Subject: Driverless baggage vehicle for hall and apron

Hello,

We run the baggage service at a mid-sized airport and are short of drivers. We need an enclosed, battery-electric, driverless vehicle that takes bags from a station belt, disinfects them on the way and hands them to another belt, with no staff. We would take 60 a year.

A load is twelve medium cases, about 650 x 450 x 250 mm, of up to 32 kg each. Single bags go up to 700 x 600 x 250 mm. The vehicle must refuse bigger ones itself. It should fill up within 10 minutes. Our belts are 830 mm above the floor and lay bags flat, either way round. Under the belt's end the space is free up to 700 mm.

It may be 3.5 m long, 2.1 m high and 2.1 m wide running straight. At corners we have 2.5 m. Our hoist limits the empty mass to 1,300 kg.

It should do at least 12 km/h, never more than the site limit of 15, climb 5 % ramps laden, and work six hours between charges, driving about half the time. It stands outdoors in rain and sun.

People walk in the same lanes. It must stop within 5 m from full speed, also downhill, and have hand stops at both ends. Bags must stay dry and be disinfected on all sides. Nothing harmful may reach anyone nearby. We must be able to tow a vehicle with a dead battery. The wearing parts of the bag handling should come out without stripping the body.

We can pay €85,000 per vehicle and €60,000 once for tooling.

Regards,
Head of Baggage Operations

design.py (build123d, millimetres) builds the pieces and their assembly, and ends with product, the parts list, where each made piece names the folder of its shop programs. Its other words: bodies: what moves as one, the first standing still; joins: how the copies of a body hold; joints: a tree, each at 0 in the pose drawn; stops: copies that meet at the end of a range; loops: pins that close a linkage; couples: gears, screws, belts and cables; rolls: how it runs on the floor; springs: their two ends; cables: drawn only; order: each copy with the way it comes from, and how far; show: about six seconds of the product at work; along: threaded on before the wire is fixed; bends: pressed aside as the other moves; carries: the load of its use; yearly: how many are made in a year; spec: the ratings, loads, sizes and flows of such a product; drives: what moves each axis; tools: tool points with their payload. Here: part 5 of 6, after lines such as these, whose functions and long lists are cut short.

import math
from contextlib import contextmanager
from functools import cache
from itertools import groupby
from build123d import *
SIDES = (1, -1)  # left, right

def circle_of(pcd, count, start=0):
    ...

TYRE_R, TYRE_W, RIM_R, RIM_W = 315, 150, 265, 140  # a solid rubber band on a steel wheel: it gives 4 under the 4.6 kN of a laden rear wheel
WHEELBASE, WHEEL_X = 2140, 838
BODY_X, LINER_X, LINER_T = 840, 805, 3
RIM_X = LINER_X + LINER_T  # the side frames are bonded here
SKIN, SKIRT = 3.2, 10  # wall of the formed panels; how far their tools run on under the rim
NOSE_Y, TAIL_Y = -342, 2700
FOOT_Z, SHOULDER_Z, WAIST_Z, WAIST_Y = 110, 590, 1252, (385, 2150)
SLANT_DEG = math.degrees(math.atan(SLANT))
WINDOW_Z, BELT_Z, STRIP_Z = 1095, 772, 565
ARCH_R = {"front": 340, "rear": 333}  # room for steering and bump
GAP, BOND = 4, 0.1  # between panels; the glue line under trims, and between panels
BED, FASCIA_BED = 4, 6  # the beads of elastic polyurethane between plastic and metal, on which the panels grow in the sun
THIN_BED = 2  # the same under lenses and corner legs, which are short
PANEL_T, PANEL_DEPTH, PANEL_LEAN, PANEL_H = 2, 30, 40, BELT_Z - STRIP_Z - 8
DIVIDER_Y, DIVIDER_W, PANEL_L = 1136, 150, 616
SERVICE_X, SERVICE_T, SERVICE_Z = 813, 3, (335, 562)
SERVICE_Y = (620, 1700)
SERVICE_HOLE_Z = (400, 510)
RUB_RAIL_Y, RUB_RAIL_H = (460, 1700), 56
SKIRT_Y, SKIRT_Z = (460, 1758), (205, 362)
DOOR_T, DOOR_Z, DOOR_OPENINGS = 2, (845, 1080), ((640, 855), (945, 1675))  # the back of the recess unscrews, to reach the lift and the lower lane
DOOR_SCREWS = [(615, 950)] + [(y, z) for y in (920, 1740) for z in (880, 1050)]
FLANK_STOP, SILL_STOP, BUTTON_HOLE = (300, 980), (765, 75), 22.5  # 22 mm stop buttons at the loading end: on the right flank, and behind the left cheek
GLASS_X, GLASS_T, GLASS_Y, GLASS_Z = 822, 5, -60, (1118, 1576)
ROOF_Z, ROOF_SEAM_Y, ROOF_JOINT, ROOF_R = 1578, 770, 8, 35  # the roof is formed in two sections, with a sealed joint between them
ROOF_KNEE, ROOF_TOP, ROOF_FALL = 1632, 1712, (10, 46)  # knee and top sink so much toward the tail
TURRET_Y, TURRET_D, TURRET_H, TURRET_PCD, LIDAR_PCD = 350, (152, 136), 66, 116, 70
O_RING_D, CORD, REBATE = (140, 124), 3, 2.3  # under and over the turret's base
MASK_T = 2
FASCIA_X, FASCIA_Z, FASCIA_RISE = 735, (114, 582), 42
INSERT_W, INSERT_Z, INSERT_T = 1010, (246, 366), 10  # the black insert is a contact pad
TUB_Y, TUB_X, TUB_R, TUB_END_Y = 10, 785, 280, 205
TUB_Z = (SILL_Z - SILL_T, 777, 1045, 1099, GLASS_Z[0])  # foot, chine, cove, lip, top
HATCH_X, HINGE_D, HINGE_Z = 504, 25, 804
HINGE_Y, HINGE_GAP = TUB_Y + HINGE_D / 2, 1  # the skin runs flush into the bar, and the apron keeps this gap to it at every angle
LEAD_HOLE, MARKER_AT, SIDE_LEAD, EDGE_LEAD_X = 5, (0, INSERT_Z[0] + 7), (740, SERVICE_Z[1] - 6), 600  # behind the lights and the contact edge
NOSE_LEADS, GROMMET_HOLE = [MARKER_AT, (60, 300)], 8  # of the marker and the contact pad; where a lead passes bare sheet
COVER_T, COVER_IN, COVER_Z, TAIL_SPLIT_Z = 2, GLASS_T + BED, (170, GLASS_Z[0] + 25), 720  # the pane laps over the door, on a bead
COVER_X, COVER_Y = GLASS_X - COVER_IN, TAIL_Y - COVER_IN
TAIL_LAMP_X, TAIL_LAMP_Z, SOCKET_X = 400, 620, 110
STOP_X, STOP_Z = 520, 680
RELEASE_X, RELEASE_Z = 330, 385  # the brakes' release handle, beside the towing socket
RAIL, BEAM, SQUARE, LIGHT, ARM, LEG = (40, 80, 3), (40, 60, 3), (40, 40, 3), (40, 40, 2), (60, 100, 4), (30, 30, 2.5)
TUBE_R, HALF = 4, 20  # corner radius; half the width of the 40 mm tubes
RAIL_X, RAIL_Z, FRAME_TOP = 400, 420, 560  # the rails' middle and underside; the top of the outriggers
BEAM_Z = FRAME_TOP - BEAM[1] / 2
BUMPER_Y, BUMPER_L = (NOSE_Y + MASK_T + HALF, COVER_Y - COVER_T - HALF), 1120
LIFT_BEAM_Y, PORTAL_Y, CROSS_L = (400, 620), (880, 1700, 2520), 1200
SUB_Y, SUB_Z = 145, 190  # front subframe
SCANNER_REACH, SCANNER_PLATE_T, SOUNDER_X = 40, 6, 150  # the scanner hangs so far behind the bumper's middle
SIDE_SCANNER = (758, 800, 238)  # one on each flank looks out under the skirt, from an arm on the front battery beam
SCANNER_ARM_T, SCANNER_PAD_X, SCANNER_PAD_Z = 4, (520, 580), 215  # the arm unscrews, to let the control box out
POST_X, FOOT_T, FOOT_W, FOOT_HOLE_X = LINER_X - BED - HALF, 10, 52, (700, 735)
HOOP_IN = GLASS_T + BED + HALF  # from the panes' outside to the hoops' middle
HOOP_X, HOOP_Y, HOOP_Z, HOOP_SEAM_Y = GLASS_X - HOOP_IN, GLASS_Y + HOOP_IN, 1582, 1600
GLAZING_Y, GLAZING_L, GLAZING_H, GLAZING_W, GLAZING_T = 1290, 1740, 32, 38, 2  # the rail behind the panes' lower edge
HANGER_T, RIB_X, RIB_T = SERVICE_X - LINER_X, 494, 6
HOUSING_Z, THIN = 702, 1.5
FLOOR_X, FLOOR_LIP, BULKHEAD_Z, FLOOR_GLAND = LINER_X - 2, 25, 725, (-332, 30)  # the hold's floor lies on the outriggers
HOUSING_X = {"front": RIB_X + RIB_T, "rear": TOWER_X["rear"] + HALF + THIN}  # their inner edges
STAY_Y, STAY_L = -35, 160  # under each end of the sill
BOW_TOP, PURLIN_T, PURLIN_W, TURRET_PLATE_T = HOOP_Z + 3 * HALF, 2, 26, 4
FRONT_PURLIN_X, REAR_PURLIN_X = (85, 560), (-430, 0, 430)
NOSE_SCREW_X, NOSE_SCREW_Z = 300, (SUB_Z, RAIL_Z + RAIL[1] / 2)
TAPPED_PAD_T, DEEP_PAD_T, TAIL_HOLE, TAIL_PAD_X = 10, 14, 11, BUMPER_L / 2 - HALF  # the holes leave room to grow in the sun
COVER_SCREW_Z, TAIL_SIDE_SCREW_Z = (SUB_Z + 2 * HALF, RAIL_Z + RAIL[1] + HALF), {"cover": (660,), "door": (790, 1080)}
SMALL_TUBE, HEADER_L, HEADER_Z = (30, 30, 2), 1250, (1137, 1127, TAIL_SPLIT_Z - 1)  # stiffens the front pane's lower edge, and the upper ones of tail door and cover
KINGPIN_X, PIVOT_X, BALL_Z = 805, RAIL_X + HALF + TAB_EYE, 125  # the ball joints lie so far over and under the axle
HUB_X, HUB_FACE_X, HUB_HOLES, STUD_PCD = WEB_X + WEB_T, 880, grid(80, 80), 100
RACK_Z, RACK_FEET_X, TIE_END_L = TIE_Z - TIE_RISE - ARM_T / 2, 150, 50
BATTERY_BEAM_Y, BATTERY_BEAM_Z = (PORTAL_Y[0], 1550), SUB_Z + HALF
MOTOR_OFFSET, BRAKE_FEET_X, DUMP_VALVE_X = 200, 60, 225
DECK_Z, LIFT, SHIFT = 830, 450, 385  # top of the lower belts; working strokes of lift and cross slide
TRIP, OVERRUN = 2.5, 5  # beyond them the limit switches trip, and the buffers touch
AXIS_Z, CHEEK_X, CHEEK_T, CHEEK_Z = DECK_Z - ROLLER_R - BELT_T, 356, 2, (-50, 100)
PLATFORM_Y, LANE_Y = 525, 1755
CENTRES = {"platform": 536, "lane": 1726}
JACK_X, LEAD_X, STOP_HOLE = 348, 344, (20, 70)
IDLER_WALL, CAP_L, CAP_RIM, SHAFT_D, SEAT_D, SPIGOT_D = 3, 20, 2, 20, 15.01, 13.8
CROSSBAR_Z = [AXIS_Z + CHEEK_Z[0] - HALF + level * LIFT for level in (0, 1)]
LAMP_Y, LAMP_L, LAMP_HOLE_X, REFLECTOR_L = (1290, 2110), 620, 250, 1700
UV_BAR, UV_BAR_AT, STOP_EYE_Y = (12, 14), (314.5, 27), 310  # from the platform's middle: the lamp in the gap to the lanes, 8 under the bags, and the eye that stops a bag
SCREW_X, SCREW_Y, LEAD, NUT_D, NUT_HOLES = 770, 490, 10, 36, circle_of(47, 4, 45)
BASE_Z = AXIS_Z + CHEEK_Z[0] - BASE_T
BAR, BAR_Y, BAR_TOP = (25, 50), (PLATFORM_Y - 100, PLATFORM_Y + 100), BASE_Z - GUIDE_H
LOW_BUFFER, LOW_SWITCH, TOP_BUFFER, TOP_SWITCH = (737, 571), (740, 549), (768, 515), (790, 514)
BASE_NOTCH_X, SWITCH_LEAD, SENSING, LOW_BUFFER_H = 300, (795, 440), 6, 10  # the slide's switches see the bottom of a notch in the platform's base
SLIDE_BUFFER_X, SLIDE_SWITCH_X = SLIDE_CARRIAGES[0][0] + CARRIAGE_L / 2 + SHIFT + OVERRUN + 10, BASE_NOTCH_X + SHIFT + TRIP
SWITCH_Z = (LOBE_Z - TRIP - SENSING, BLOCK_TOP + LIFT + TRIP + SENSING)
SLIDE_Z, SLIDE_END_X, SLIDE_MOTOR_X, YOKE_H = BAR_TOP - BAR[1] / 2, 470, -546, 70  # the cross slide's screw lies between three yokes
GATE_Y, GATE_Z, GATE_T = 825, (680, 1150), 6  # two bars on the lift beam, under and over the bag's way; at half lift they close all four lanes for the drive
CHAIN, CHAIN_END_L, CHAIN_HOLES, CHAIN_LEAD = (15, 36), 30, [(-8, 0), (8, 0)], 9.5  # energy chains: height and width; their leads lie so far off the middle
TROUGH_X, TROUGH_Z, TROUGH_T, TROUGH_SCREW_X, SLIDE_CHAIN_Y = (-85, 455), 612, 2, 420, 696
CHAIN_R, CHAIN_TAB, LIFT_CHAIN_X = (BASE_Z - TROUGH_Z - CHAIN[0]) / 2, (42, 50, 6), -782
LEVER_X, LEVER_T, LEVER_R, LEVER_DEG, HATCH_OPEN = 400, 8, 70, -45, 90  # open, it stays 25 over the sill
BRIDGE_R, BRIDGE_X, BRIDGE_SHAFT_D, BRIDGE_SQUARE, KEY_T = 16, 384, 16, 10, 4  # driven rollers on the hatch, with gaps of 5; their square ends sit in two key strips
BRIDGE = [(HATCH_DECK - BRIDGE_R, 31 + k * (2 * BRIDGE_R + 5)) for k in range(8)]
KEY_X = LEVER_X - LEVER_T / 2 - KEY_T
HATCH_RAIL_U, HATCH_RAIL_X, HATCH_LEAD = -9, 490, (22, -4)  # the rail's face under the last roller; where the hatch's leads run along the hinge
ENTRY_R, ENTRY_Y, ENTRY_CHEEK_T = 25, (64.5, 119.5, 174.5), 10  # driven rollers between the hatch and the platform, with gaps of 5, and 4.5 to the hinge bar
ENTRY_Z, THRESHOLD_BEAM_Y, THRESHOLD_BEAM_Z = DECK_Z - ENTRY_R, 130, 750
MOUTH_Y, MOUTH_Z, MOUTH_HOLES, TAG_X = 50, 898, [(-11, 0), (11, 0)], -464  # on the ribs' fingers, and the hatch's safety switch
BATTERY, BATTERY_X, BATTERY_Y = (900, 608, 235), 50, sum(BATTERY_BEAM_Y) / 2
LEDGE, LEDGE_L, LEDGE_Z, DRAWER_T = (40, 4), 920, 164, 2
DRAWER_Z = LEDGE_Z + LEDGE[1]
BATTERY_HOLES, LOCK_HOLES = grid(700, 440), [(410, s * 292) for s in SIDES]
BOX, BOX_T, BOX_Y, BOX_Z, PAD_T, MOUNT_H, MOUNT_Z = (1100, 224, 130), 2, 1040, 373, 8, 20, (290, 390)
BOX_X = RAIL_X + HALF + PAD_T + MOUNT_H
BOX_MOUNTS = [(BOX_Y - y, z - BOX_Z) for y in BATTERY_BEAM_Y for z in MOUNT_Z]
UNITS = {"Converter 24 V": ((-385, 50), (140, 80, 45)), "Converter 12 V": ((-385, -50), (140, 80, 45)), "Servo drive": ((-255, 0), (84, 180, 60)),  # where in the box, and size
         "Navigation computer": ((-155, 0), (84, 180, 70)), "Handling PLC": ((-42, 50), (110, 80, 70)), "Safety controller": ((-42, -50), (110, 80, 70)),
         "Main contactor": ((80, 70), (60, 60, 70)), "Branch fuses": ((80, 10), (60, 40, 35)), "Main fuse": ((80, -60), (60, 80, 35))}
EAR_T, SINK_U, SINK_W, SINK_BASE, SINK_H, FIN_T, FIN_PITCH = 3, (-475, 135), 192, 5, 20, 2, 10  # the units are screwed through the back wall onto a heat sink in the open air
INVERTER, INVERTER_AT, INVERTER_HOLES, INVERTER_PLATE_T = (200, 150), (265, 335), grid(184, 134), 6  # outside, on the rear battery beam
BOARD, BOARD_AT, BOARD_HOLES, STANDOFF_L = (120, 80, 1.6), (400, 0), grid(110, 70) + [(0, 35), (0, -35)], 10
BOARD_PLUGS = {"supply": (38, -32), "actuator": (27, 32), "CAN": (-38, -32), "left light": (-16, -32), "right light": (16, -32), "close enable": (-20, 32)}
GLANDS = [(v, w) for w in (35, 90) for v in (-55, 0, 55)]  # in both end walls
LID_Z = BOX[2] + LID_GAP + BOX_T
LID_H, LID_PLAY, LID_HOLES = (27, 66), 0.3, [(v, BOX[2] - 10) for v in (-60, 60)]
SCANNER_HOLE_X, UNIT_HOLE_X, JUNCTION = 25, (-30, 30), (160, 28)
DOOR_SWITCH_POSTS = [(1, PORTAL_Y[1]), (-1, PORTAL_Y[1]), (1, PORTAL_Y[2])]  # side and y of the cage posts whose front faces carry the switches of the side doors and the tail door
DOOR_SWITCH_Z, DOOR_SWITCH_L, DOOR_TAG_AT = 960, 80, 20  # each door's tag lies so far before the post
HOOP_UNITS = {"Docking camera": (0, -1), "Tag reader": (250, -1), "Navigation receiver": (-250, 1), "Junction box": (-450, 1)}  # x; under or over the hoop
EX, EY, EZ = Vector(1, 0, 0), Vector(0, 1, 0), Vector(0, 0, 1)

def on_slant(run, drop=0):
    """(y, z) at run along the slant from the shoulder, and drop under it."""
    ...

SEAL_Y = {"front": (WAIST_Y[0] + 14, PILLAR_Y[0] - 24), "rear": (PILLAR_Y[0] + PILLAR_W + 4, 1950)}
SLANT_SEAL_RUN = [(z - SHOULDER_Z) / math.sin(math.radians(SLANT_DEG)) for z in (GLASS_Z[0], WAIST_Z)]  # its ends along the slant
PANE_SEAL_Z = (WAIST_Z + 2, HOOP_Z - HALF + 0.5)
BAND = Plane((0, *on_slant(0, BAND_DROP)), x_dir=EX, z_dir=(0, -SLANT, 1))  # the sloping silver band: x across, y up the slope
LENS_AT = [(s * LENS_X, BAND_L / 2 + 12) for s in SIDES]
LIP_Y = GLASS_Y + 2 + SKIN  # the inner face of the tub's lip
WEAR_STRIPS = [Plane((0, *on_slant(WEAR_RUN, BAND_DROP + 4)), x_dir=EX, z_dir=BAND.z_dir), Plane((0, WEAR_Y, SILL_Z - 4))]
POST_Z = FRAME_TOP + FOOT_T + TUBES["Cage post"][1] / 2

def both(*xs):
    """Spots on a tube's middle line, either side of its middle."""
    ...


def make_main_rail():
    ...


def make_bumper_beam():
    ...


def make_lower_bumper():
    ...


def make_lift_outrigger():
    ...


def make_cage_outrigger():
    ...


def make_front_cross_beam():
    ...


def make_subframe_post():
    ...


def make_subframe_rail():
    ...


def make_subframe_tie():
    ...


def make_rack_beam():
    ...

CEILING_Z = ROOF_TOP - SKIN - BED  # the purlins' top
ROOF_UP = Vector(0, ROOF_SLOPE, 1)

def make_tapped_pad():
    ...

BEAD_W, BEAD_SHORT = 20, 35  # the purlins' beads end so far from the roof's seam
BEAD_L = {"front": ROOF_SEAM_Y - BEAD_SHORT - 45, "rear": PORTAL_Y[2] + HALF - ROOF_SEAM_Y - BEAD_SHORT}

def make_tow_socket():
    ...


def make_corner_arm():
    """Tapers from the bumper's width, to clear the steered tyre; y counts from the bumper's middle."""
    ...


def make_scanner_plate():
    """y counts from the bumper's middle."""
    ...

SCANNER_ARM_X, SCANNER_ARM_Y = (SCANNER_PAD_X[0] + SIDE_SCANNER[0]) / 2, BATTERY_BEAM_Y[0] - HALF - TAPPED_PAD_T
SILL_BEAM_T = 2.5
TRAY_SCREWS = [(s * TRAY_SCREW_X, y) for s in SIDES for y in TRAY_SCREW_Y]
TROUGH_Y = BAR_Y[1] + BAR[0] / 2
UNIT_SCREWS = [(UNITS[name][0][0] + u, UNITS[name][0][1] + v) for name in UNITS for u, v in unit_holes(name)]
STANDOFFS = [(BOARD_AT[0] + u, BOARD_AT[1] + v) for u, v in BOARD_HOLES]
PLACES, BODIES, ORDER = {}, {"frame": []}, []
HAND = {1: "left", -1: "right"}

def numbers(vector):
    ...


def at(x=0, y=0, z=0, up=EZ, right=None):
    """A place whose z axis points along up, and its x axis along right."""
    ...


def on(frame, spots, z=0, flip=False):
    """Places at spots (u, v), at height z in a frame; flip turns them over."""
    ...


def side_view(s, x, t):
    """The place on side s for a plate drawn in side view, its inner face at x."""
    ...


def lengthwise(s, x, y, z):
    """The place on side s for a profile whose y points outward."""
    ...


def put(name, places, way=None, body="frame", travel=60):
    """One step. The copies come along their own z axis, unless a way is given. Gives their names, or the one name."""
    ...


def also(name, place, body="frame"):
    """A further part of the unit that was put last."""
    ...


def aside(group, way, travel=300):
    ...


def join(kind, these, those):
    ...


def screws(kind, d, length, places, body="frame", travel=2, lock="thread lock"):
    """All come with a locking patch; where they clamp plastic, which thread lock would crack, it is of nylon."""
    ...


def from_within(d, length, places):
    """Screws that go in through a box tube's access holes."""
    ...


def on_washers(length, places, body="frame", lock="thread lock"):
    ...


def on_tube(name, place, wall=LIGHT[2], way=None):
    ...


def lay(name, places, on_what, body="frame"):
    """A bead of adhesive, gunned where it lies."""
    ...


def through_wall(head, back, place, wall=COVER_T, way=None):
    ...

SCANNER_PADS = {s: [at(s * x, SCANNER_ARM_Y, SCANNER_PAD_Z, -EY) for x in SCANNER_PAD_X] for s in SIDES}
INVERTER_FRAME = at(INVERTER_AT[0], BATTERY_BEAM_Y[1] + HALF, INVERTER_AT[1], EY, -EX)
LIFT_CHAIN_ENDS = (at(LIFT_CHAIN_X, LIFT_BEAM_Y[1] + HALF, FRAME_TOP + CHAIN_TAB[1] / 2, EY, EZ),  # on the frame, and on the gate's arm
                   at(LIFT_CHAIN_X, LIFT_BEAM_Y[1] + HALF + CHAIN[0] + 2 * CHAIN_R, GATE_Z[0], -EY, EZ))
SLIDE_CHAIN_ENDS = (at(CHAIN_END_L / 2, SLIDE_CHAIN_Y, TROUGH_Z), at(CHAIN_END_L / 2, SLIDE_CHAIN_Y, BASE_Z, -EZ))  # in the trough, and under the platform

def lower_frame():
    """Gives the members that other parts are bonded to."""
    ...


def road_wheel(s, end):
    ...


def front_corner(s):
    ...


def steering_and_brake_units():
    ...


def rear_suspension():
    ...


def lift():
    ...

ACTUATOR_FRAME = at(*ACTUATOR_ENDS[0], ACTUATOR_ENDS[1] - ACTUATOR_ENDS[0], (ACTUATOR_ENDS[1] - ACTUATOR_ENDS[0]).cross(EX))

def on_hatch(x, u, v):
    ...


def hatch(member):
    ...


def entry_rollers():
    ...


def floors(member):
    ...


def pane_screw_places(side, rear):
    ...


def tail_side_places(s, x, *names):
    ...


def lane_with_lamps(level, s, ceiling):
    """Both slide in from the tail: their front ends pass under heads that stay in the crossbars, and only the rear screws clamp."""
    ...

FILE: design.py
def cage():
    """Gives the hoops, the purlins under each roof, and for each side the members that carry the liner, and the glazing rail."""
    posts, carriers, rails, purlins = {}, {s: [] for s in SIDES}, {}, {"front": []}
    with aside("cage", EZ, 700):
        for y in PORTAL_Y:
            bars = put("Crossbar", [at(0, y, z) for z in CROSSBAR_Z], EY)
            for s in SIDES:
                posts[s, y] = put("Cage post", at(s * POST_X, y, POST_Z, -EY, EZ), s * EX)
                join("weld", posts[s, y], bars + [put("Cage foot", at(0, y, FRAME_TOP, right=s * EX), -EZ)])
        for s in SIDES:
            for a, b in zip(PORTAL_Y, PORTAL_Y[1:]):
                carriers[s] += [posts[s, a], put("Waist rail", at(s * POST_X, (a + b) / 2, WAIST_Z - HALF, right=EY), s * EX)]
                join("weld", carriers[s][-1], [posts[s, a], posts[s, b]])
                join("weld", put("Tapped pad", [at(s * LINER_X, y, z, s * EX) for y, z in DOOR_SCREWS if y == a + 2 * HALF]), posts[s, a])
            rails[s] = put("Glazing rail", lengthwise(s, HOOP_X + HALF, GLAZING_Y, WAIST_Z), s * EX)
            join("weld", rails[s], carriers[s][1::2])
        hoops = [put("Front hoop", at(0, HOOP_Y, HOOP_Z)), put("Rear hoop", at(0, TAIL_Y - HOOP_IN, HOOP_Z, right=-EX))]
        bows = put("Roof bow", [at(0, y, HOOP_Z + 2 * HALF, EY) for y in PORTAL_Y], EZ)
        join("weld", *hoops)
        for y, bow in zip(PORTAL_Y, bows):
            join("weld", hoops[y > HOOP_SEAM_Y], [bow, *(posts[s, y] for s in SIDES)])
        for s in SIDES:
            purlins["front"] += put(f"{HAND[s].title()} front purlin", [at(s * x) for x in FRONT_PURLIN_X])
            join("weld", put("Tapped pad", tail_side_places(s, COVER_X - COVER_T, "cover", "door")), posts[s, PORTAL_Y[2]])
        purlins["rear"] = put("Rear purlin", [at(x - PURLIN_W / 2, ROOF_SEAM_Y, CEILING_Z, ROOF_UP) for x in REAR_PURLIN_X], EZ)
        join("weld", purlins["front"], [hoops[0], bows[0]])
        join("weld", purlins["rear"], bows)
        join("weld", put("Turret plate", at(0, TURRET_Y, ROOF_TOP - SKIN)), purlins["front"][::2])
        join("weld", put("Deep tapped pad", pane_screw_places(GLASS_X - GLASS_T, TAIL_Y - GLASS_T), -EZ), hoops[1])
        for level, ceiling in (("lower", CROSSBAR_Z[1] - HALF), ("upper", HOOP_Z + HALF)):
            for s in SIDES:
                lane_with_lamps(level, s, ceiling)
        for name, (x, level) in HOOP_UNITS.items():
            on_tube(name, at(x, HOOP_Y, HOOP_Z + level * HALF, level * EZ, level * EX))
        for z in CROSSBAR_Z:
            on_tube("Junction box", at(0, PORTAL_Y[2] + HALF, z, EY))
        for s, y in DOOR_SWITCH_POSTS:
            on_tube("Door switch", at(s * POST_X, y - HALF, DOOR_SWITCH_Z, -EY, -s * EZ))
    from_within(10, 16, on(at(), [(x, y) for x, v in both(*FOOT_HOLE_X) for y in PORTAL_Y], FRAME_TOP - BEAM[2], flip=True))
    return hoops, purlins, carriers, rails


BOX_FRAME = at(-BOX_X, BOX_Y, BOX_Z, -EX, -EY)


def control_box():
    end_wall = lambda s, spots, u, flip=False: on(BOX_FRAME * at(up=s * EX), [(v, s * w) for v, w in spots], u, flip)
    put("Box mount", on(BOX_FRAME, BOX_MOUNTS, -MOUNT_H))
    with aside("control box", -EX, 200):
        box = put("Control box", BOX_FRAME)
        join("press", put("Board standoff", on(BOX_FRAME, STANDOFFS), EX), box)
        for s in SIDES:
            join("press", put("Clinch nut", end_wall(s, LID_HOLES, BOX[0] / 2 - BOX_T, flip=True), travel=10), box)
            put("Cable gland", end_wall(s, GLANDS, BOX[0] / 2))
            put("Gland nut", end_wall(s, GLANDS, BOX[0] / 2 - BOX_T, flip=True), travel=12)
        put("Heat sink", BOX_FRAME, EX)
        for name, (spot, size) in UNITS.items():
            put(name, BOX_FRAME * Pos(*spot, BOX_T), travel=140)
        screws("Cap screw", 4, 10, on(BOX_FRAME, UNIT_SCREWS, BOX_T + EAR_T))
        put("IO board", BOX_FRAME * Pos(*BOARD_AT, STANDOFF_L), travel=140)
        put("Board screw, thread lock", on(BOX_FRAME, STANDOFFS, STANDOFF_L + BOARD[2]))
    screws("Cap screw", 8, 12, on(BOX_FRAME, BOX_MOUNTS, BOX_T))
    lid = BOX_FRAME * at(z=LID_Z, up=-EZ)
    with aside("control box lid", -EX, 100):
        join("glue", put("Control box lid", lid), put("Lid gasket", lid * Pos(0, 0, BOX_T), travel=80))
    for s in SIDES:
        screws("Button screw", 5, 8, end_wall(s, LID_HOLES, BOX[0] / 2 + BOX_T + LID_PLAY))


def inverter():
    put("Traction inverter", INVERTER_FRAME)
    screws("Cap screw", 6, 16, on(INVERTER_FRAME, INVERTER_HOLES, 8))


def battery():
    floor = at(BATTERY_X, BATTERY_Y, DRAWER_Z)
    with aside("battery", EX, 1400):
        put("Battery drawer", floor)
        put("Battery", floor * Pos(0, 0, DRAWER_T))
        screws("Cap screw", 8, 16, on(floor, BATTERY_HOLES, flip=True))
    screws("Cap screw", 8, 16, on(floor, LOCK_HOLES, LEDGE_Z - DRAWER_Z, flip=True))


def scanner(plate, t=SCANNER_PLATE_T):
    put("Safety scanner", plate * Rot(0, 180, 0), travel=100)
    screws("Cap screw", 6, 16, on(plate, both(SCANNER_HOLE_X), t))


def side_scanner(s):
    x, y, z = SIDE_SCANNER
    with aside(f"{HAND[s]} side scanner", -EZ, 100):
        put("Scanner arm", at(s * SCANNER_ARM_X, SCANNER_ARM_Y, z))
        scanner(at(s * x, y, z, right=s * EY), SCANNER_ARM_T)
    screws("Cap screw", 8, 12, [pad * Pos(0, 0, SCANNER_ARM_T) for pad in SCANNER_PADS[s]])


def underbody(member):
    for y, way in zip(BUMPER_Y, SIDES):
        scanner(at(0, y, SUB_Z + HALF, right=way * EX) * Pos(0, SCANNER_REACH))
        on_tube("Sounder", at(SOUNDER_X, y, SUB_Z + HALF, right=way * EX), SQUARE[2])
        on_tube("Junction box", at(0, y + way * HALF, RAIL_Z + RAIL[1] / 2, way * EY), RAIL[2], [EY * (way * 10), EZ * -130, EY * (way * -300)])
    for s in SIDES:
        housing = lambda end: put(f"{end.title()} wheel housing", at(s * (HOUSING_X[end] + FLOOR_X) / 2), s * EX, travel=350)
        wall = put("Housing wall", side_view(s, HOUSING_X["rear"] - THIN, THIN), s * EX)
        join("glue", housing("front"), [member[LIFT_BEAM_Y[0]], member["stay", s], member["rib", s]])
        join("glue", housing("rear"), [wall, *(member[y] for y in PORTAL_Y[1:])])
        join("glue", wall, member["rear", s])


def undertray():
    put("Undertray", at(z=SUB_Z - HALF), -EZ)
    on_washers(12, on(at(), TRAY_SCREWS, SUB_Z - HALF - THIN, flip=True))


def lenses(name, places, panel):
    for place in places:
        join("glue", put("Lens tape", place), [panel, put(name, place * Pos(0, 0, THIN_BED))])


def nose(member):
    beads = lay("Tub bead", [at(0, 0, TUB_Z[0] + BED / 2, s * EZ, s * EX) for s in SIDES], [member["sill"]] * 2)
    tub = [put(f"{HAND[s].title()} tub corner", at(), -EY, travel=500) for s in SIDES]
    apron, mat = put("Tub apron", at(), -EY), put("Sill mat", at(), EZ - EY)
    join("glue", member["sill"], [apron, mat])
    join("glue", mat, [put("Wear strip", plane.location) for plane in WEAR_STRIPS])
    for s, corner, bead in zip(SIDES, tub, beads):
        join("glue", put(f"{HAND[s].title()} hatch seal", at(), [EY * 8, EX * (s * 10), EY * 60, EZ * 300]), corner)
        member["closer", s] = put("Tub closer", at(s * LINER_X, TUB_END_Y + 2 * BOND, (TUB_Z[0] + TUB_Z[-1] - 1) / 2, s * EZ, s * EX), s * EX)
        join("glue", corner, [bead, member["closer", s], put("Tub fillet", at(0, 0, TUB_Z[-1] + LINER_T / 2, s * EZ, s * EX), EZ)])
    put("Contact block", at(*SILL_STOP, TUB_Z[0] - SILL_BEAM_T, -EZ), EX, travel=100)  # it slides in over the wheel housing, and the button is screwed into it
    put("Stop button", at(*SILL_STOP, TUB_Z[0]))
    front, fixings = at(0, NOSE_Y, up=-EY), [(s * NOSE_SCREW_X, z) for s in SIDES for z in NOSE_SCREW_Z]
    with aside("nose", -EY):
        mask = put("Nose mask", at())
        join("press", put("Clinch nut", on(front, fixings), travel=10), mask)
        join("press", put("Lead grommet", on(front, NOSE_LEADS, -MASK_T / 2)), mask)
        join("glue", put("Head lamp", on(BAND.location, LENS_AT, -MASK_T), -BAND.z_dir), mask)
        lenses("Head lamp lens", on(BAND.location, LENS_AT), mask)
        rim = front * Pos(0, 0, FASCIA_BED)
        beads = lay("Fascia bead", [rim], [mask])
        fascia, pad = put("Fascia", rim), put("Contact pad", rim * Pos(0, 0, FASCIA_RISE))
        join("glue", fascia, [*beads, pad])
        join("glue", put("Marker light", rim * Pos(*MARKER_AT, FASCIA_RISE + INSERT_T)), pad)
    from_within(5, 8, on(front, fixings, -MASK_T - RAIL[2], flip=True))
    return tub


def door_tag(door, x, s, y):
    """Bonded on the door's inner face at x, opposite the switch on the post at y."""
    join("glue", put("Door switch tag", at(s * x, y - HALF - DOOR_TAG_AT, DOOR_SWITCH_Z, -s * EX, EZ)), door)


def tail():
    header = lambda z: put("Header rail", at(0, COVER_Y - COVER_T - SMALL_TUBE[0] / 2, z), -EY)
    with aside("tail cover", EY, 600):
        cover, lamps = put("Rear cover", at(0, COVER_Y, right=-EX)), [at(s * TAIL_LAMP_X, COVER_Y, TAIL_LAMP_Z, EY) for s in SIDES]
        join("glue", put("Tail lamp", [place * Pos(0, 0, -COVER_T) for place in lamps], -EY), cover)
        lenses("Tail lamp lens", lamps, cover)
        join("glue", [put("Contact edge", at(0, COVER_Y, SUB_Z), EY), header(HEADER_Z[2])], cover)
        through_wall("Isolator", "Isolator contacts", at(0, COVER_Y, TAIL_LAMP_Z, EY))
        through_wall("Charging socket", "Charging socket nut", at(-SOCKET_X, COVER_Y, TAIL_LAMP_Z, EY))
        through_wall("Brake release handle", "Brake release body", at(RELEASE_X, COVER_Y, RELEASE_Z, EY))
        for s in SIDES:
            through_wall("Stop button", "Contact block", at(s * STOP_X, COVER_Y, STOP_Z, EY))
    on_washers(12, [at(s * TAIL_PAD_X, COVER_Y, z, EY) for s in SIDES for z in COVER_SCREW_Z])
    with aside("tail door", EY, 600):
        door = put("Tail door", at(0, COVER_Y, right=-EX))
        join("glue", door, header(HEADER_Z[1]))
        door_tag(door, COVER_X - COVER_T, *DOOR_SWITCH_POSTS[-1])
        beads = lay("Tail door bead", [at(0, COVER_Y, (GLASS_Z[0] + COVER_Z[1]) / 2, right=-EX)], [door])
        join("glue", put("Rear pane", at(0, TAIL_Y, right=-EX), EY, travel=500), beads)
    for s in SIDES:
        on_washers(12, tail_side_places(s, COVER_X, "cover", "door"))
    for place in pane_screw_places(GLASS_X, TAIL_Y):
        on_washers(16, [place], lock="nylon patch")


def flank(s, member, carriers):
    out, panel_z, face = s * EX, (STRIP_Z + BELT_Z) / 2 + 3, SERVICE_X + SERVICE_T
    beads = lay("Liner bead", [side_view(s, LINER_X - BED, BED)], [carriers])
    beads += lay("Short bead", [at(s * (LINER_X - BED), STAY_Y, TUB_Z[0] - SILL_BEAM_T - BEAD_W / 2 - 2, out)], [member["stay", s]])
    with aside(f"{HAND[s]} liner", out):
        liner = put("Side liner", side_view(s, LINER_X, LINER_T), out)
        join("glue", liner, [*beads, member["closer", s], put("Tapped pad", at(s * LINER_X, *DOOR_SCREWS[0], out), -out, travel=30)])
    leg_bead = lay("Corner bead", [side_view(s, RIM_X - THIN_BED, THIN_BED)], [member["corner", s]])
    frames = [put(f"{HAND[s].title()} {end} side frame", at(s * (RIM_X + BOND), 0, 0, out, s * EY), travel=130) for end in ARCH_R]
    join("glue", liner, frames)
    join("glue", frames[0], leg_bead)
    if s < 0:
        through_wall("Stop button", "Contact block", at(-BODY_X - BOND, *FLANK_STOP, out), SKIN)
    with aside(f"{HAND[s]} side door", out, 60):
        door_tag(put("Side door", side_view(s, RIM_X, DOOR_T), out), RIM_X, s, PORTAL_Y[1])
    screws("Button screw", 8, 16, [at(s * (RIM_X + DOOR_T), y, z, out) for y, z in DOOR_SCREWS], lock="nylon patch")
    for kind, v in zip("BA", SIDES):
        y = DIVIDER_Y + v * s * DIVIDER_W / 2
        beads = lay("Panel bead", [at(s * RIM_X, y, panel_z, out, v * s * EY)], [liner])
        join("glue", put(f"Side panel {kind}", at(s * (RIM_X + PANEL_DEPTH), y, panel_z, -out, -s * EY), out), beads)
    beads = lay("Short bead", [at(s * RIM_X, DIVIDER_Y + v * (DIVIDER_W / 2 - BEAD_W), panel_z, out, EZ) for v in SIDES], [liner, liner])
    join("glue", put("Divider", side_view(s, RIM_X + BED, SERVICE_T) * Pos(DIVIDER_Y, 0), out), beads)
    join("glue", liner, put("Rub rail", lengthwise(s, RIM_X, sum(RUB_RAIL_Y) / 2, BELT_Z + 3), out))
    with aside(f"{HAND[s]} service panel", out):
        panel = put("Service panel", side_view(s, SERVICE_X, SERVICE_T))
        join("glue", panel, [put("Skirt", lengthwise(s, face, sum(SKIRT_Y) / 2, 0), out), put("Side light", lengthwise(s, face, DIVIDER_Y - 4, SERVICE_Z[1] - 12), out)])
    screws("Button screw", 6, 10, [at(s * face, y, z, out) for y in SERVICE_Y for z in SERVICE_HOLE_Z])

def glazing_and_roof(hoops, purlins, rails, tub):
    beds = [lay(f"{end.title()} hoop bead", PLACES[f"{end.title()} hoop"], [hoop_under])[0] for end, hoop_under in zip(purlins, hoops)]
    sills = lay("Glazing bead", [at(s * (HOOP_X + HALF), GLAZING_Y, WAIST_Z + GLAZING_H - BEAD_W / 2 - 2, s * EX) for s in SIDES], rails.values())
    with aside("front pane", -EY, 900):
        front = put("Front pane", at(0, GLASS_Y))
        beads = lay("Header bead", [at(0, GLASS_Y + GLASS_T, HEADER_Z[0], EY)], [front])
        header = at(0, GLASS_Y + GLASS_T + BED + SMALL_TUBE[0] / 2, HEADER_Z[0])
        join("glue", put("Header rail", header, EY), beads)
        on_tube("Bag gauge", header * Pos(0, 0, SMALL_TUBE[1] / 2), SMALL_TUBE[2])
    join("glue", front, [beds[0], *sills, *tub])
    for s, sill in zip(SIDES, sills):
        inner = GLASS_X - GLASS_T
        with aside(f"{HAND[s]} side pane", s * EX, 60):
            pane = put("Side pane", side_view(s, inner, GLASS_T), s * EX)
            join("glue", put("Pane seal", at(s * inner, WAIST_Y[1], sum(PANE_SEAL_Z) / 2, s * EX, -s * EZ), EY), pane)
        join("glue", pane, [*beds, sill])
        trim = put("Pillar trim", side_view(s, inner, 8), s * EX)
        join("glue", trim, [beds[0], sill])
        lay(f"{HAND[s].title()} pillar joint", [at(s * inner, 0, 0, s * EX, s * EY)], [[front, trim, pane]])
        for end, glass in (("front", front), ("rear", pane)):
            join("glue", put(f"{end.title()} waist seal", lengthwise(s, GLASS_X, sum(SEAL_Y[end]) / 2, WAIST_Z), s * EX), glass)
        slant = at(0, *on_slant(sum(SLANT_SEAL_RUN) / 2)) * Rot(SLANT_DEG, 0, 0)
        join("glue", put("Slant seal", slant * lengthwise(s, GLASS_X, 0, 0), s * EX), front)
    seam, shift = at(0, ROOF_SEAM_Y, CEILING_Z), PURLIN_T
    front_beads = lay("Front purlin bead", [seam * at(s * (x + PURLIN_W / 2 + shift), -BEAD_SHORT - BEAD_L["front"] / 2, right=EY) for s in SIDES for x in FRONT_PURLIN_X], purlins["front"])
    rear_beads = lay("Rear purlin bead", [seam * at(up=ROOF_UP) * at(x + shift, BEAD_SHORT + BEAD_L["rear"] / 2, right=EY) for x in REAR_PURLIN_X], purlins["rear"])
    with aside("front roof", EZ, 150):
        roof, seal = put("Front roof", at(z=ROOF_Z)), put("Roof joint", at(0, ROOF_SEAM_Y, ROOF_Z), -EZ, travel=150)
        join("glue", roof, seal)
    join("glue", roof, [beds[0], *front_beads])
    join("glue", put("Rear roof", at(z=ROOF_Z), travel=150), [seal, *beds, *rear_beads])
    turret = at(0, TURRET_Y, ROOF_TOP)
    plate = turret * Pos(0, 0, -SKIN - TURRET_PLATE_T)
    join("press", put("Grommet", plate, -EZ), "Turret plate-1")
    with aside("turret", EZ, 60):
        put("Turret base", turret)
        put("Turret O-ring", turret * Pos(0, 0, REBATE / 2), -EZ)
        put("Lidar O-ring", turret * Pos(0, 0, TURRET_H - REBATE / 2))
        put("Lidar", turret * Pos(0, 0, TURRET_H))
        also("Lidar window", turret * Pos(0, 0, TURRET_H))
        screws("Cap screw", 5, 16, on(turret, circle_of(LIDAR_PCD, 4), TURRET_H - 8, flip=True))
    screws("Cap screw", 6, 20, on(plate, circle_of(TURRET_PCD, 4, 45), flip=True), travel=200, lock="nylon patch")


def vehicle():
    member = lower_frame()
    floors(member)
    entry_rollers()
    hatch(member)
    steering_and_brake_units()
    for s in SIDES:
        front_corner(s)
    inverter()
    rear_suspension()
    underbody(member)
    lift()
    hoops, purlins, carriers, rails = cage()
    control_box()
    battery()
    for s in SIDES:
        side_scanner(s)
        for end in ARCH_R:
            road_wheel(s, end)
    undertray()
    tub = nose(member)
    for s in SIDES:
        flank(s, member, carriers[s])
    glazing_and_roof(hoops, purlins, rails, tub)
    tail()


vehicle()


# ======== Wiring and brake hoses, tied to the frame's members

CABLES, BEND, LOOP = [], 3.5, None  # bend radius over diameter
POWER, SIGNAL, DATA, MINUS, HOSE, LINKS = "#e8731a rubber", "#707074 rubber", "#2f8f4a rubber", "black rubber", "#1c1c1e rubber", "black plastic"
WIRE_W = 120  # wires cross the control box so far from its back


def tied(d, route):
    """route: corners, which are rounded (a fourth number is the corner's own radius); a name among them is the body that the next ones are tied to."""
    body, corners = "frame", []
    for item in route:
        body, corners = (item, corners) if isinstance(item, str) else (body, corners + [(body, Vector(*tuple(item)[:3]), (*item, BEND * d)[3])])
    ways = [(b[1] - a[1]).normalized() for a, b in zip(corners, corners[1:])]
    through = [(*corners[0][:2], ways[0])]
    for (body, corner, r), into, out in zip(corners[1:], ways, ways[1:]):
        run = r * math.tan(math.radians(into.get_angle(out)) / 2)
        points = [(body, corner - into * run, into), (body, corner + out * run, out)] if run > 0.1 else [(body, corner, into)]
        through += [point for point in points if (point[1] - through[-1][1]).length > 0.1]
    return through + [(*corners[-1][:2], ways[-1])] * ((corners[-1][1] - through[-1][1]).length > 0.1)


def cable(d, finish, *route):
    """Runs that are tied down, with a free LOOP between one and the next."""
    runs = [tied(d, run) for free, run in groupby(route, lambda item: item is LOOP) if not free]
    CABLES.append({"d": d, "finish": finish, "through": [[body, numbers(point), numbers(way)] for run in runs for body, point, way in run]})


def in_box(u, v, w):
    return (BOX_FRAME * Pos(u, v, w)).position


def terminal(name, shift):
    """From a unit's row of terminals out to the level of the wires; on the board, shift is the plug's place."""
    if name == "IO board":
        u, v, w = BOARD_AT[0] + shift[0], BOARD_AT[1] + shift[1], STANDOFF_L + BOARD[2]
    else:
        (u, v), (width, height, deep) = UNITS[name]
        u, v, w = u + shift, v + height / 2 - 14, BOX_T + deep
    return [in_box(u, v, w), in_box(u, v, WIRE_W)]


def leaves(name, shift, end, gland, dv=0, dw=0):
    """From a terminal to a gland of the front (1) or rear (-1) wall."""
    v, w = GLANDS[gland][0] + dv, GLANDS[gland][1] + dw
    return terminal(name, shift) + [in_box(end * (490 if w < 60 else 430), v, WIRE_W), in_box(end * 490, v, w), in_box(end * (BOX[0] / 2 + 25), v, w)]


def onward(route, y):
    """The route, running straight on to y."""
    return route[:-1] + [(route[-1].X, y, route[-1].Z)]


def box_wiring():
    for d, finish, a, b in (
            (10, POWER, ("Main fuse", 18), ("Main contactor", 18)), (9, POWER, ("Main contactor", 0), ("Branch fuses", 0)),
            (7, POWER, ("Main fuse", -2), ("Converter 24 V", -50)), (7, POWER, ("Main fuse", 4), ("Converter 12 V", -50)),
            (9, POWER, ("Branch fuses", -18), ("Servo drive", -28)), (9, POWER, ("Branch fuses", 14), ("Handling PLC", 30)),
            (5, POWER, ("Converter 24 V", 10), ("Navigation computer", -28)), (9, POWER, ("Converter 24 V", 25), ("Handling PLC", -40)),
            (5, POWER, ("Converter 24 V", 40), ("Safety controller", -40)), (9, POWER, ("Converter 12 V", 40), ("Handling PLC", -28)),
            (5, POWER, ("Safety controller", 42), ("IO board", BOARD_PLUGS["supply"])), (4, SIGNAL, ("Safety controller", 33), ("IO board", BOARD_PLUGS["close enable"])),
            (4, SIGNAL, ("Safety controller", -25), ("Main contactor", -8)), (4, SIGNAL, ("Safety controller", -10), ("Servo drive", -16)), (5, SIGNAL, ("Safety controller", 24), ("Handling PLC", 44)),
            (5, DATA, ("Navigation computer", 20), ("Handling PLC", -16)), (5, DATA, ("Navigation computer", -10), ("Servo drive", -6)), (5, DATA, ("Handling PLC", -4), ("IO board", BOARD_PLUGS["CAN"]))):
        cable(d, finish, *terminal(*a), *terminal(*b)[::-1])


TAIL_GAP_Y, OVER_BEAM_Z = COVER_Y - 20, 528  # where leads rise past the tail floor, after running over the rail and the bumper beam


def to_tail(x, z, end_x):
    """Outside a main rail to the tail, and over it to the notch in the floor."""
    return [(x, 1800, z), (x, 2572, z), (x, 2572, OVER_BEAM_Z), (end_x, 2572, OVER_BEAM_Z), (end_x, TAIL_GAP_Y, OVER_BEAM_Z)]


def traction_wiring():
    socket = lambda y, z: (BATTERY_X + BATTERY[0] / 2 + 30, y, z)
    isolator = lambda s: [*to_tail(s * 440, 440, s * 15), (s * 15, TAIL_GAP_Y, TAIL_LAMP_Z - 32)]
    side = lambda s, y, z: [(INVERTER_AT[0] + s * reach, y, z) for reach in (INVERTER[0] / 2 + 60, INVERTER[0] / 2 - 16)]
    cable(10, POWER, socket(1410, 345), (640, 1410, 345), (640, 1650, 345), *isolator(1))
    cable(10, POWER, *onward(leaves("Main fuse", -18, -1, 3), 1680), *isolator(-1))
    cable(10, POWER, *onward(leaves("Main contactor", -18, -1, 0), 1675), (-300, 1675, 290), (0, 1675, 290), *side(-1, 1600, 290))
    cable(10, MINUS, socket(1455, 322), (600, 1455, 322), (600, 1600, 370), *side(1, 1600, 370))
    cable(8, MINUS, *onward(leaves("Main fuse", -8, -1, 1, -4), 1655), (-300, 1612, 395), *side(-1, 1600, 335))
    cable(6, DATA, *onward(leaves("Navigation computer", 0, -1, 1, 5), 1648), (-300, 1612, 408), *side(-1, 1600, 380))
    cable(4, SIGNAL, *onward(leaves("Safety controller", -33, -1, 1, 1.5, 7), 1662), (-300, 1625, 402), *side(-1, 1600, 358))  # both channels of the safe torque off
    cable(5, DATA, socket(1465, 350), (570, 1465, 350), (570, 1612, 395), *side(1, 1612, 395))
    cable(14, POWER, *onward(leaves("Main fuse", -13, -1, 5), 1680), *to_tail(-462, 425, -SOCKET_X), (-SOCKET_X, TAIL_GAP_Y, TAIL_LAMP_Z - 18))
    back = BATTERY_BEAM_Y[1] + HALF + 58
    for d, finish, x in ((12, POWER, 202), (12, POWER, 224), (12, POWER, 246), (9, SIGNAL, 268)):  # three phases, and encoder with brake; they bow for the axle's travel
        cable(d, finish, (x, back, 395), (x, 1700, 395), (x, 1765, 450), "swing frame", (x, 1840, 398), (x, WHEELBASE - MOTOR_OFFSET - 40, 398))


def tail_wiring():
    y, top, bottom = BUMPER_Y[1] - HALF - JUNCTION[1] / 2, 478, 446
    down = lambda x, z, end_x: [(x, TAIL_GAP_Y - 9, z), (end_x, y, z), (end_x, y, top)]
    cable(10, SIGNAL, *onward(leaves("Safety controller", 10, -1, 4), 1680), (-440, 1800, 405), (-440, 2600, 405), (-250, y, 405), (-150, y, 462), (-JUNCTION[0] / 2, y, 462))
    cable(6, DATA, (0, BUMPER_Y[1] - SCANNER_REACH - 62, 188), (0, 2545, 188), (0, 2545, 455), (0, y - JUNCTION[1] / 2, 455))
    cable(4, SIGNAL, (-EDGE_LEAD_X, COVER_Y, SUB_Z), (-EDGE_LEAD_X, y, SUB_Z), (-EDGE_LEAD_X, y, 380), (-40, y, 380), (-40, y, bottom))
    cable(4, SIGNAL, (SOUNDER_X - 40, BUMPER_Y[1], 230), (70, BUMPER_Y[1], 230), (40, y, 380), (40, y, bottom))
    cable(4, SIGNAL, (18 - SOCKET_X, TAIL_GAP_Y - 5, TAIL_LAMP_Z), (-70, TAIL_GAP_Y - 5, TAIL_LAMP_Z), (-70, TAIL_GAP_Y - 5, 512), (-70, y, 512), (-70, y, top))  # the plug's pilot contact
    for s in SIDES:
        cable(5, SIGNAL, (s * TAIL_LAMP_X, COVER_Y - 12, TAIL_LAMP_Z), (s * TAIL_LAMP_X, TAIL_GAP_Y - 10, TAIL_LAMP_Z), *down(s * TAIL_LAMP_X, 510, s * 55))
        cable(5, SIGNAL, (s * STOP_X, TAIL_GAP_Y - 9, STOP_Z - 15), *down(s * STOP_X, 545, s * 38))


def cage_wiring():
    y, back = PORTAL_Y[2] + HALF + JUNCTION[1] / 2, PORTAL_Y[2] + HALF + JUNCTION[1]
    low, high = (z - 2 for z in CROSSBAR_Z)
    roof_box = lambda dx, reach: [(HOOP_UNITS["Junction box"][0] + dx, reach, 1616), (HOOP_UNITS["Junction box"][0] + dx, HOOP_Y + 18, 1616)]
    cable(12, POWER, *onward(leaves("Handling PLC", 8, -1, 2), 1690), *to_tail(-488, 440, -160), (-160, TAIL_GAP_Y, 650), (-160, y + 2, low), (-JUNCTION[0] / 2, y + 2, low))
    cable(12, POWER, (0, y, low + 16), (0, y, high - 16))
    cable(10, DATA, (0, y, high + 16), (0, y, 1450), (40, y + 26, 1550), (40, y + 26, BOW_TOP + 8), (40, 600, BOW_TOP + 8), (40, 480, 1616), (40, 110, 1616), *roof_box(0, 110))
    cable(7, DATA, (0, TURRET_Y, ROOF_TOP + TURRET_H - 14), (0, TURRET_Y, 1625), (0, 70, 1625), *roof_box(50, 70))
    cable(5, DATA, (-40, HOOP_Y + 18, 1547), (-40, 30, 1547), *roof_box(-30, 30))
    cable(5, DATA, (250, HOOP_Y + 18, 1540), (250, 55, 1540), *roof_box(-55, 55))
    cable(5, DATA, (-305, HOOP_Y, 1613), (HOOP_UNITS["Junction box"][0] + JUNCTION[0] / 2, HOOP_Y, 1613))
    for s in SIDES:
        x, drum_y, slot_y = s * (SHIFT + 9), LANE_Y - CENTRES["lane"] / 2, LANE_Y + CENTRES["lane"] / 2 + 6
        eye_y = drum_y - STOP_HOLE[0]
        lead_x, eye_x = s * (SHIFT - LEAD_X), s * (SHIFT - CHEEK_X + 3)
        for z, box in ((AXIS_Z, low), (AXIS_Z + LIFT, high)):
            cable(7, POWER, (lead_x, drum_y, z - SHAFT_D / 2), (lead_x, drum_y, z - 36), (lead_x, slot_y, z - 36, 21), (lead_x, slot_y, box - 8, 21), (lead_x, back, box - 8))
            cable(4, SIGNAL, (eye_x, eye_y, z + 80), (eye_x, eye_y, z + 116), (s * 3, eye_y, z + 116), (s * 3, eye_y, z - 25), (s * 14, y, z - 25), (s * 14, y, box + 16))
        for z, way in ((CROSSBAR_Z[1] - HALF - 5, [(s * 65, 2592, high), (s * 65, back, high)]), (HOOP_Z + HALF - 5, [(s * 18, 2592, 1597), (s * 18, 2592, high), (s * 18, back, high)])):
            cable(5, POWER, (x, LAMP_Y[0] + LAMP_L / 2, z), (x, LAMP_Y[1] - LAMP_L / 2, z))
            cable(5, POWER, (x, LAMP_Y[1] + LAMP_L / 2, z), (x, 2592, z), *way)
    for s, post_y in DOOR_SWITCH_POSTS:  # along the post, and inside it to a cage box: the side doors' up, the tail door's down
        way, box = (1, high) if post_y < PORTAL_Y[2] else (-1, low)
        x, inside, face, z = s * POST_X, s * (POST_X - HALF - 4), post_y - HALF - 6, box + 42
        cable(4, SIGNAL, (x, face, DOOR_SWITCH_Z + way * DOOR_SWITCH_L / 2), (x, face, z - way * 50), (inside, face, z), (inside, y, z), (inside, y, box), (s * JUNCTION[0] / 2, y, box))


def in_chain(ends, bodies, loop, across, beyond):
    """The way through an energy chain, across from its middle, from beyond one end bracket to beyond the other; loop: how far its bend lies from the first."""
    lateral = Plane(ends[0]).y_dir * across
    start, end = ((place * Pos(0, 0, CHAIN[0] / 2)).position + lateral for place in ends)
    way = Plane(ends[0]).x_dir
    bend = lambda point: (*(point + way * (loop + CHAIN_R - (point - start).dot(way))), CHAIN_R)
    return [bodies[0], start - way * beyond, bend(start), bodies[1], bend(end), end - way * beyond]


def lift_wiring():
    y, back, drum_y = TROUGH_Y + TROUGH_T + JUNCTION[1] / 2, TROUGH_Y + TROUGH_T + JUNCTION[1], PLATFORM_Y + CENTRES["platform"] / 2
    lift_chain = lambda *way: in_chain(LIFT_CHAIN_ENDS, ("frame", "lift beam"), GATE_Z[0] + (LIFT + OVERRUN) / 2 + CHAIN_END_L - LIFT_CHAIN_ENDS[0].position.Z, *way)
    slide_chain = lambda *way: in_chain(SLIDE_CHAIN_ENDS, ("lift beam", "platform"), (SHIFT + OVERRUN) / 2 + CHAIN_END_L, *way)
    for chain in (lift_chain, slide_chain):
        cable(CHAIN[0], LINKS, *chain(0, -CHAIN_END_L / 2))
    cable(9, POWER, *onward(leaves("Servo drive", 28, 1, 2), 432), (-430, 432, 385), (-200, 432, 369), (-200, 590, 369), (0, 590, 369), (0, SCREW_Y + 42, 369))
    for source, dv, across, rest in ((("Servo drive", 16), -4.7, CHAIN_LEAD, [(-609, 750, 615), (-609, PLATFORM_Y, 598), (-609, PLATFORM_Y, SLIDE_Z - 42)]),
                                     (("Handling PLC", 22), 4.7, -CHAIN_LEAD, [(-260, 765, 615), (-170, y, SLIDE_Z), (-JUNCTION[0] / 2, y, SLIDE_Z)])):
        way = lift_chain(across, 65)
        x, foot_y, z = way[1].X, way[1].Y, BOX_Z + dv
        cable(9, POWER, *onward(leaves(*source, 1, 4, dv), 425), (x, 425, z), (x, foot_y, z), *way, *rest)
    under, bar_y, bar_z = BASE_Z - CHAIN[0] / 2, PLATFORM_Y + UV_BAR_AT[0], AXIS_Z + UV_BAR_AT[1]
    cable(4, SIGNAL, "platform", (3 - CHEEK_X, bar_y, bar_z + UV_BAR[1] / 2), (3 - CHEEK_X, bar_y, AXIS_Z + STOP_HOLE[1] - 16))
    for d, finish, across, x, up in ((7, POWER, CHAIN_LEAD, -62, [(-LEAD_X, drum_y, under), (-LEAD_X, drum_y, AXIS_Z - SHAFT_D / 2)]),
                                     (5, POWER, -CHAIN_LEAD, -50, [(-LEAD_X, drum_y + 20, under), (-LEAD_X, drum_y + 20, 755), (-LEAD_X, bar_y, 785), (-LEAD_X, bar_y, bar_z - UV_BAR[1] / 2)])):
        lead_y = SLIDE_CHAIN_Y + across
        cable(d, finish, "lift beam", (x, back, SLIDE_Z), (x, lead_y, SLIDE_Z), *slide_chain(across, CHAIN_END_L / 2 - x), (-LEAD_X, lead_y, under), *up)
    for s in SIDES:
        cable(4, SIGNAL, "lift beam", (s * SLIDE_SWITCH_X, BAR_Y[1], BAR_TOP - 14), (s * SLIDE_SWITCH_X, BAR_Y[1], 630), (s * 600, y, 630), (s * 70, y, 630), (s * 70, y, SLIDE_Z - 18))
    (x0, y0), (x1, y1), (x2, y2) = LOW_SWITCH, TOP_SWITCH, SWITCH_LEAD
    cable(4, SIGNAL, *onward(leaves("Servo drive", 2, 1, 0, 4, 4), 440), (-620, 440, 335), (-x0, y0, 430), (-x0, y0, SWITCH_Z[0] - 40))
    cable(4, SIGNAL, *onward(leaves("Servo drive", 8, 1, 0, -4, 4), 430), (-650, 430, 300), (-x2, y2, 420), (-x2, y2, 1222), (-x1, y1, 1222), (-x1, y1, SWITCH_Z[1] + 40))


def along_wishbone(s, across):
    """From the loop at a kingpin, under the upper wishbone's front leg, and by a bow on its pivot's axis to the frame."""
    z = TYRE_R + BALL_Z - LEG[1] / 2 - 8
    on_leg = [(s * x, y - across, z) for x, y in ((718, -43), (520, -130), (495, -185))]
    return [f"{HAND[s]} upper wishbone", *on_leg, LOOP, (s * 440, -235 - across, z - 8), (s * 400, -235 - across, z - 8)]


def nose_wiring():
    y, face, bottom = BUMPER_Y[0] + HALF + JUNCTION[1] / 2, BUMPER_Y[0] + HALF + JUNCTION[1], 442
    cable(12, POWER, *onward(leaves("Handling PLC", 38, 1, 5), 405), (-455, 405, 400), (-362, 405, 400), (-362, 300, 450), (-362, y, 450), (-JUNCTION[0] / 2, y, 450))
    cable(10, POWER, *onward(leaves("Main fuse", 11, 1, 3, 4), 400), (-300, 400, 322), (-300, 230, 400), (40, 45, 420), (40, 45, RACK_Z + 62))
    cable(6, DATA, (0, BUMPER_Y[0] + SCANNER_REACH + 62, 188), (0, -192, 188), (0, -192, 330), (0, -240, 400), (0, -240, 455), (0, face, 455))
    for (x, z), rise in zip(NOSE_LEADS, (INSERT_T, 0)):
        cable(4, SIGNAL, (x, NOSE_Y - FASCIA_BED - FASCIA_RISE - rise, z), (x, y, z), (x, y, bottom))
    cable(4, SIGNAL, (SOUNDER_X - 40, BUMPER_Y[0], 230), (70, BUMPER_Y[0], 230), (30, y, 380), (30, y, bottom))
    cable(8, POWER, (-200, -207, BEAM_Z), (-250, -207, BEAM_Z), (-250, -240, 460), (-60, -240, 460), (-60, face, 460))
    cable(5, DATA, (15, face, 450), (15, -100, 450), (25, 45, 420), (25, 45, RACK_Z + 62))
    for s in SIDES:
        knuckle = f"{HAND[s]} knuckle"
        lamp = [BAND.from_local_coords((s * 400, LENS_AT[0][1], -depth)) for depth in (MASK_T + 10, 50)]
        cable(5, SIGNAL, *lamp, (s * 400, -250, 525), (s * 50, y, 525), (s * 50, y, 474))
        cable(4, SIGNAL, knuckle, (s * (HUB_X - 11), -28.6, TYRE_R), (s * KINGPIN_X, -28.6, TYRE_R), (s * KINGPIN_X, 0, TYRE_R), LOOP, *along_wishbone(s, 9), (s * 300, -250, 400), (s * 30, -240, 465), (s * 30, face, 465))
        way = [(470, 335, 400), (470, 430, 400), (770, SIDE_LEAD[0], 400)] if s > 0 else [(-680, 415, 300), (-770, SIDE_LEAD[0], 420)]
        cable(4, SIGNAL, *onward(leaves("IO board", BOARD_PLUGS[f"{HAND[s]} light"], 1, 0, 4 * s, -4), 375 - 40 * s), *way, (s * 770, *SIDE_LEAD), (s * (SERVICE_X + SERVICE_T), *SIDE_LEAD))


def flank_wiring():
    """The side scanners are wired straight to the safety controller."""
    (x, y, top), face = SIDE_SCANNER, BATTERY_BEAM_Y[0] - HALF - 6
    z = top - 24
    for s, shift in zip(SIDES, (-18, 17)):
        lead = onward(leaves("Safety controller", shift, 1, 3, -5.5, -3.2 * s), 440)
        across = [(lead[-1][0], y + 12, z), (-450, face, z), (450, face, z), (500, y, z)] if s > 0 else [(lead[-1][0], y, z)]
        cable(5, SIGNAL, *lead, (*lead[-1][:2], z), *across, (s * (x - 62), y, z))


def mouth_wiring():
    (gland_x, gland_y), y, under = FLOOR_GLAND, THRESHOLD_BEAM_Y - HALF - JUNCTION[1] / 2, THRESHOLD_BEAM_Z - 32
    to_box = lambda x, from_y: [(x, from_y, under), (x, y, under), (x, y, THRESHOLD_BEAM_Z - 14)]
    cable(9, POWER, (-72, BUMPER_Y[0] + HALF + JUNCTION[1], 450), (-72, -235, 450), (gland_x + 5, -235, 470), (gland_x + 5, gland_y, 470), (gland_x + 5, gland_y, 690),
          (-160, y, THRESHOLD_BEAM_Z), (-JUNCTION[0] / 2, y, THRESHOLD_BEAM_Z))
    cable(9, POWER, *onward(leaves("IO board", BOARD_PLUGS["actuator"], 1, 1), 363), (gland_x - 5, 363, 390), (gland_x - 5, 270, 478), (gland_x - 5, gland_y, 478), (gland_x - 5, gland_y, 628),
          "hatch actuator", *((ACTUATOR_FRAME * Pos(x, 38, 100)).position for x in (-70, -19)))
    cable(6, POWER, (JUNCTION[0] / 2, y, THRESHOLD_BEAM_Z), (150, y, THRESHOLD_BEAM_Z), (280, ENTRY_Y[0], THRESHOLD_BEAM_Z), (LEAD_X, ENTRY_Y[0], THRESHOLD_BEAM_Z), (LEAD_X, ENTRY_Y[0], ENTRY_Z - SHAFT_D / 2))
    for a, b in zip(ENTRY_Y, ENTRY_Y[1:]):  # the entry rollers are wired in a chain
        cable(6, POWER, (LEAD_X, a + SHAFT_D / 2, ENTRY_Z), (LEAD_X, b - SHAFT_D / 2, ENTRY_Z))
    gap_x = (BRIDGE_X + KEY_X) / 2
    for (u, a), (_, b) in zip(BRIDGE, BRIDGE[1:]):  # and so are the hatch's
        cable(5, POWER, "hatch", on_hatch(gap_x, u, a + BRIDGE_SHAFT_D / 2), on_hatch(gap_x, u, b - BRIDGE_SHAFT_D / 2))
    shaft = Vector(*BRIDGE[0]) + (Vector(*HATCH_LEAD) - Vector(*BRIDGE[0])).normalized() * BRIDGE_SHAFT_D / 2
    from_edge = [(LIP_Y + 10 - HINGE_Y, TUB_Z[-1] - 11 - HINGE_Z), (-42, 273.5), (-2, 242), (-2, 26), (12, 17)]
    fixed = tuple(Vector(*HATCH_LEAD).rotate(Axis.Z, HATCH_OPEN / 2 + 5))[:2]  # each lead passes its lever, and has a free stretch along the hinge, which only twists
    for s, d, finish, run, lean in ((1, 5, POWER, [(shaft.X, shaft.Y)], 6), (-1, 4, SIGNAL, from_edge, 1)):
        cable(d, finish, "hatch", *(on_hatch(s * gap_x, *spot) for spot in run), on_hatch(s * (gap_x - lean), *HATCH_LEAD), on_hatch(s * (LEVER_X + 6), *HATCH_LEAD), LOOP,
              on_hatch(s * 452, *fixed), on_hatch(s * 470, *fixed), (s * 470, 100, 790), (s * 470, 170, 790), (s * 470, 170, under), *to_box(s * 65, 170))
    gauge = (GLASS_Y + GLASS_T + BED + SMALL_TUBE[0] / 2, HEADER_Z[0] + 24)
    cable(5, DATA, (40, *gauge), (500, *gauge), (545, -8, 1150), (545, -8, 1110), (545, 30, 1050), (545, 30, 860), (545, 80, 815), (545, 200, 785), (480, 200, 785), (480, 200, under), *to_box(0, 203))
    for s, x in ((1, RIB_X - 3), (-1, RIB_X - 7)):
        cable(4, SIGNAL, (s * x, MOUTH_Y + 11 - s, MOUTH_Z - 11), (s * x, 86, MOUTH_Z - 11), (s * 486, 86, under), (s * 486, 128, under), *to_box(s * 50, 128))
        cable(4, SIGNAL, (s * 511, TUB_Y + SKIN + 3, HINGE_Z + 24), (s * 530, 30, HINGE_Z + 24), (s * 530, 60, 800), (s * 508, 182, 800), (s * 465, 182, 800), (s * 465, 182, under), *to_box(s * 35, 182))
    cable(5, SIGNAL, (SILL_STOP[0] - 15, SILL_STOP[1], 722), (620, SILL_STOP[1], 722), (620, 192, 730), *to_box(18, 192))
    cable(5, SIGNAL, (SKIN + 44 - BODY_X, *FLANK_STOP), (-772, *FLANK_STOP), (-772, FLANK_STOP[0], 730), (-772, 192, 730), *to_box(-18, 192))


def brake_hoses():
    port = lambda x, z: [(x, -207, BEAM_Z - 18), (x, -207, z)]
    for s in SIDES:
        piston = lambda y: [(s * 740, y - 118, TYRE_R), (s * (HUB_X - 22), y - 118, TYRE_R)]
        cable(8, HOSE, f"{HAND[s]} knuckle", piston(0)[1], (s * 780, -118, TYRE_R), (s * 780, -70, TYRE_R), (s * 797, -28, TYRE_R + 12), (s * 797, -2, TYRE_R + 12), LOOP, *along_wishbone(s, 0), (s * 300, -225, 375), *port(150 + 32 * s, 375)[::-1])
        cable(8, HOSE, *port(150 + 12 * s, 435), (s * 305, -130, 435), (s * 305, 1720, 435), (s * 305, 1745, 300), "swing frame", (s * 470, 1790, 280), (s * 640, 1790, 280), (s * 640, 1950, TYRE_R), *piston(WHEELBASE))


def brake_release():
    """A Bowden cable inside the left rail pulls the dump valve open; the handle's switch is in the stop circuit."""
    x, z, r, front = RAIL_X - HALF - 10, RAIL_Z + RAIL[1] - 15, 60, COVER_Y - COVER_T - 60
    cable(6, HOSE, (RELEASE_X, front, RELEASE_Z), (RELEASE_X, 2560, RELEASE_Z, r), (x, 2400, z, r), (x, -207, z, r), (DUMP_VALVE_X + 30, -207, BEAM_Z, r), (DUMP_VALVE_X, -207, BEAM_Z))
    y = BUMPER_Y[1] - HALF - JUNCTION[1] / 2
    cable(4, SIGNAL, (RELEASE_X - 15, y + 12, RELEASE_Z), (200, y + 12, RELEASE_Z), (60, y, 400), (60, y, 446))


for loom in (box_wiring, traction_wiring, tail_wiring, cage_wiring, lift_wiring, nose_wiring, flank_wiring, mouth_wiring, brake_hoses, brake_release):
    loom()


def placed(piece, name):
    return [place * piece for place in PLACES[name]]


if __name__ == "__main__":
    assembly = Compound(children=[
        *placed(make_main_rail(), "Main rail"),  # Main rail
        *placed(make_front_cross_beam(), "Front cross beam"),  # Front cross beam
        *placed(make_lift_outrigger(), "Lift outrigger"),  # Lift outrigger
        *placed(make_cage_outrigger(), "Cage outrigger"),  # Cage outrigger
        *placed(make_subframe_post(), "Subframe post"),  # Subframe post
        *placed(make_subframe_rail(), "Subframe rail"),  # Subframe rail
        *placed(make_rack_beam(), "Rack beam"),  # Rack beam
        *placed(make_subframe_tie(), "Subframe tie"),  # Subframe tie
        *placed(make_tapped_pad(), "Tapped pad"),  # Tapped pad
        *placed(make_bumper_beam(), "Bumper beam"),  # Bumper beam
        *placed(make_lower_bumper(), "Lower bumper"),  # Lower bumper
        *placed(make_tow_socket(), "Tow socket"),  # Tow socket
        *placed(make_scanner_plate(), "Scanner plate"),  # Scanner plate
        *placed(make_corner_arm(), "Corner arm"),  # Corner arm
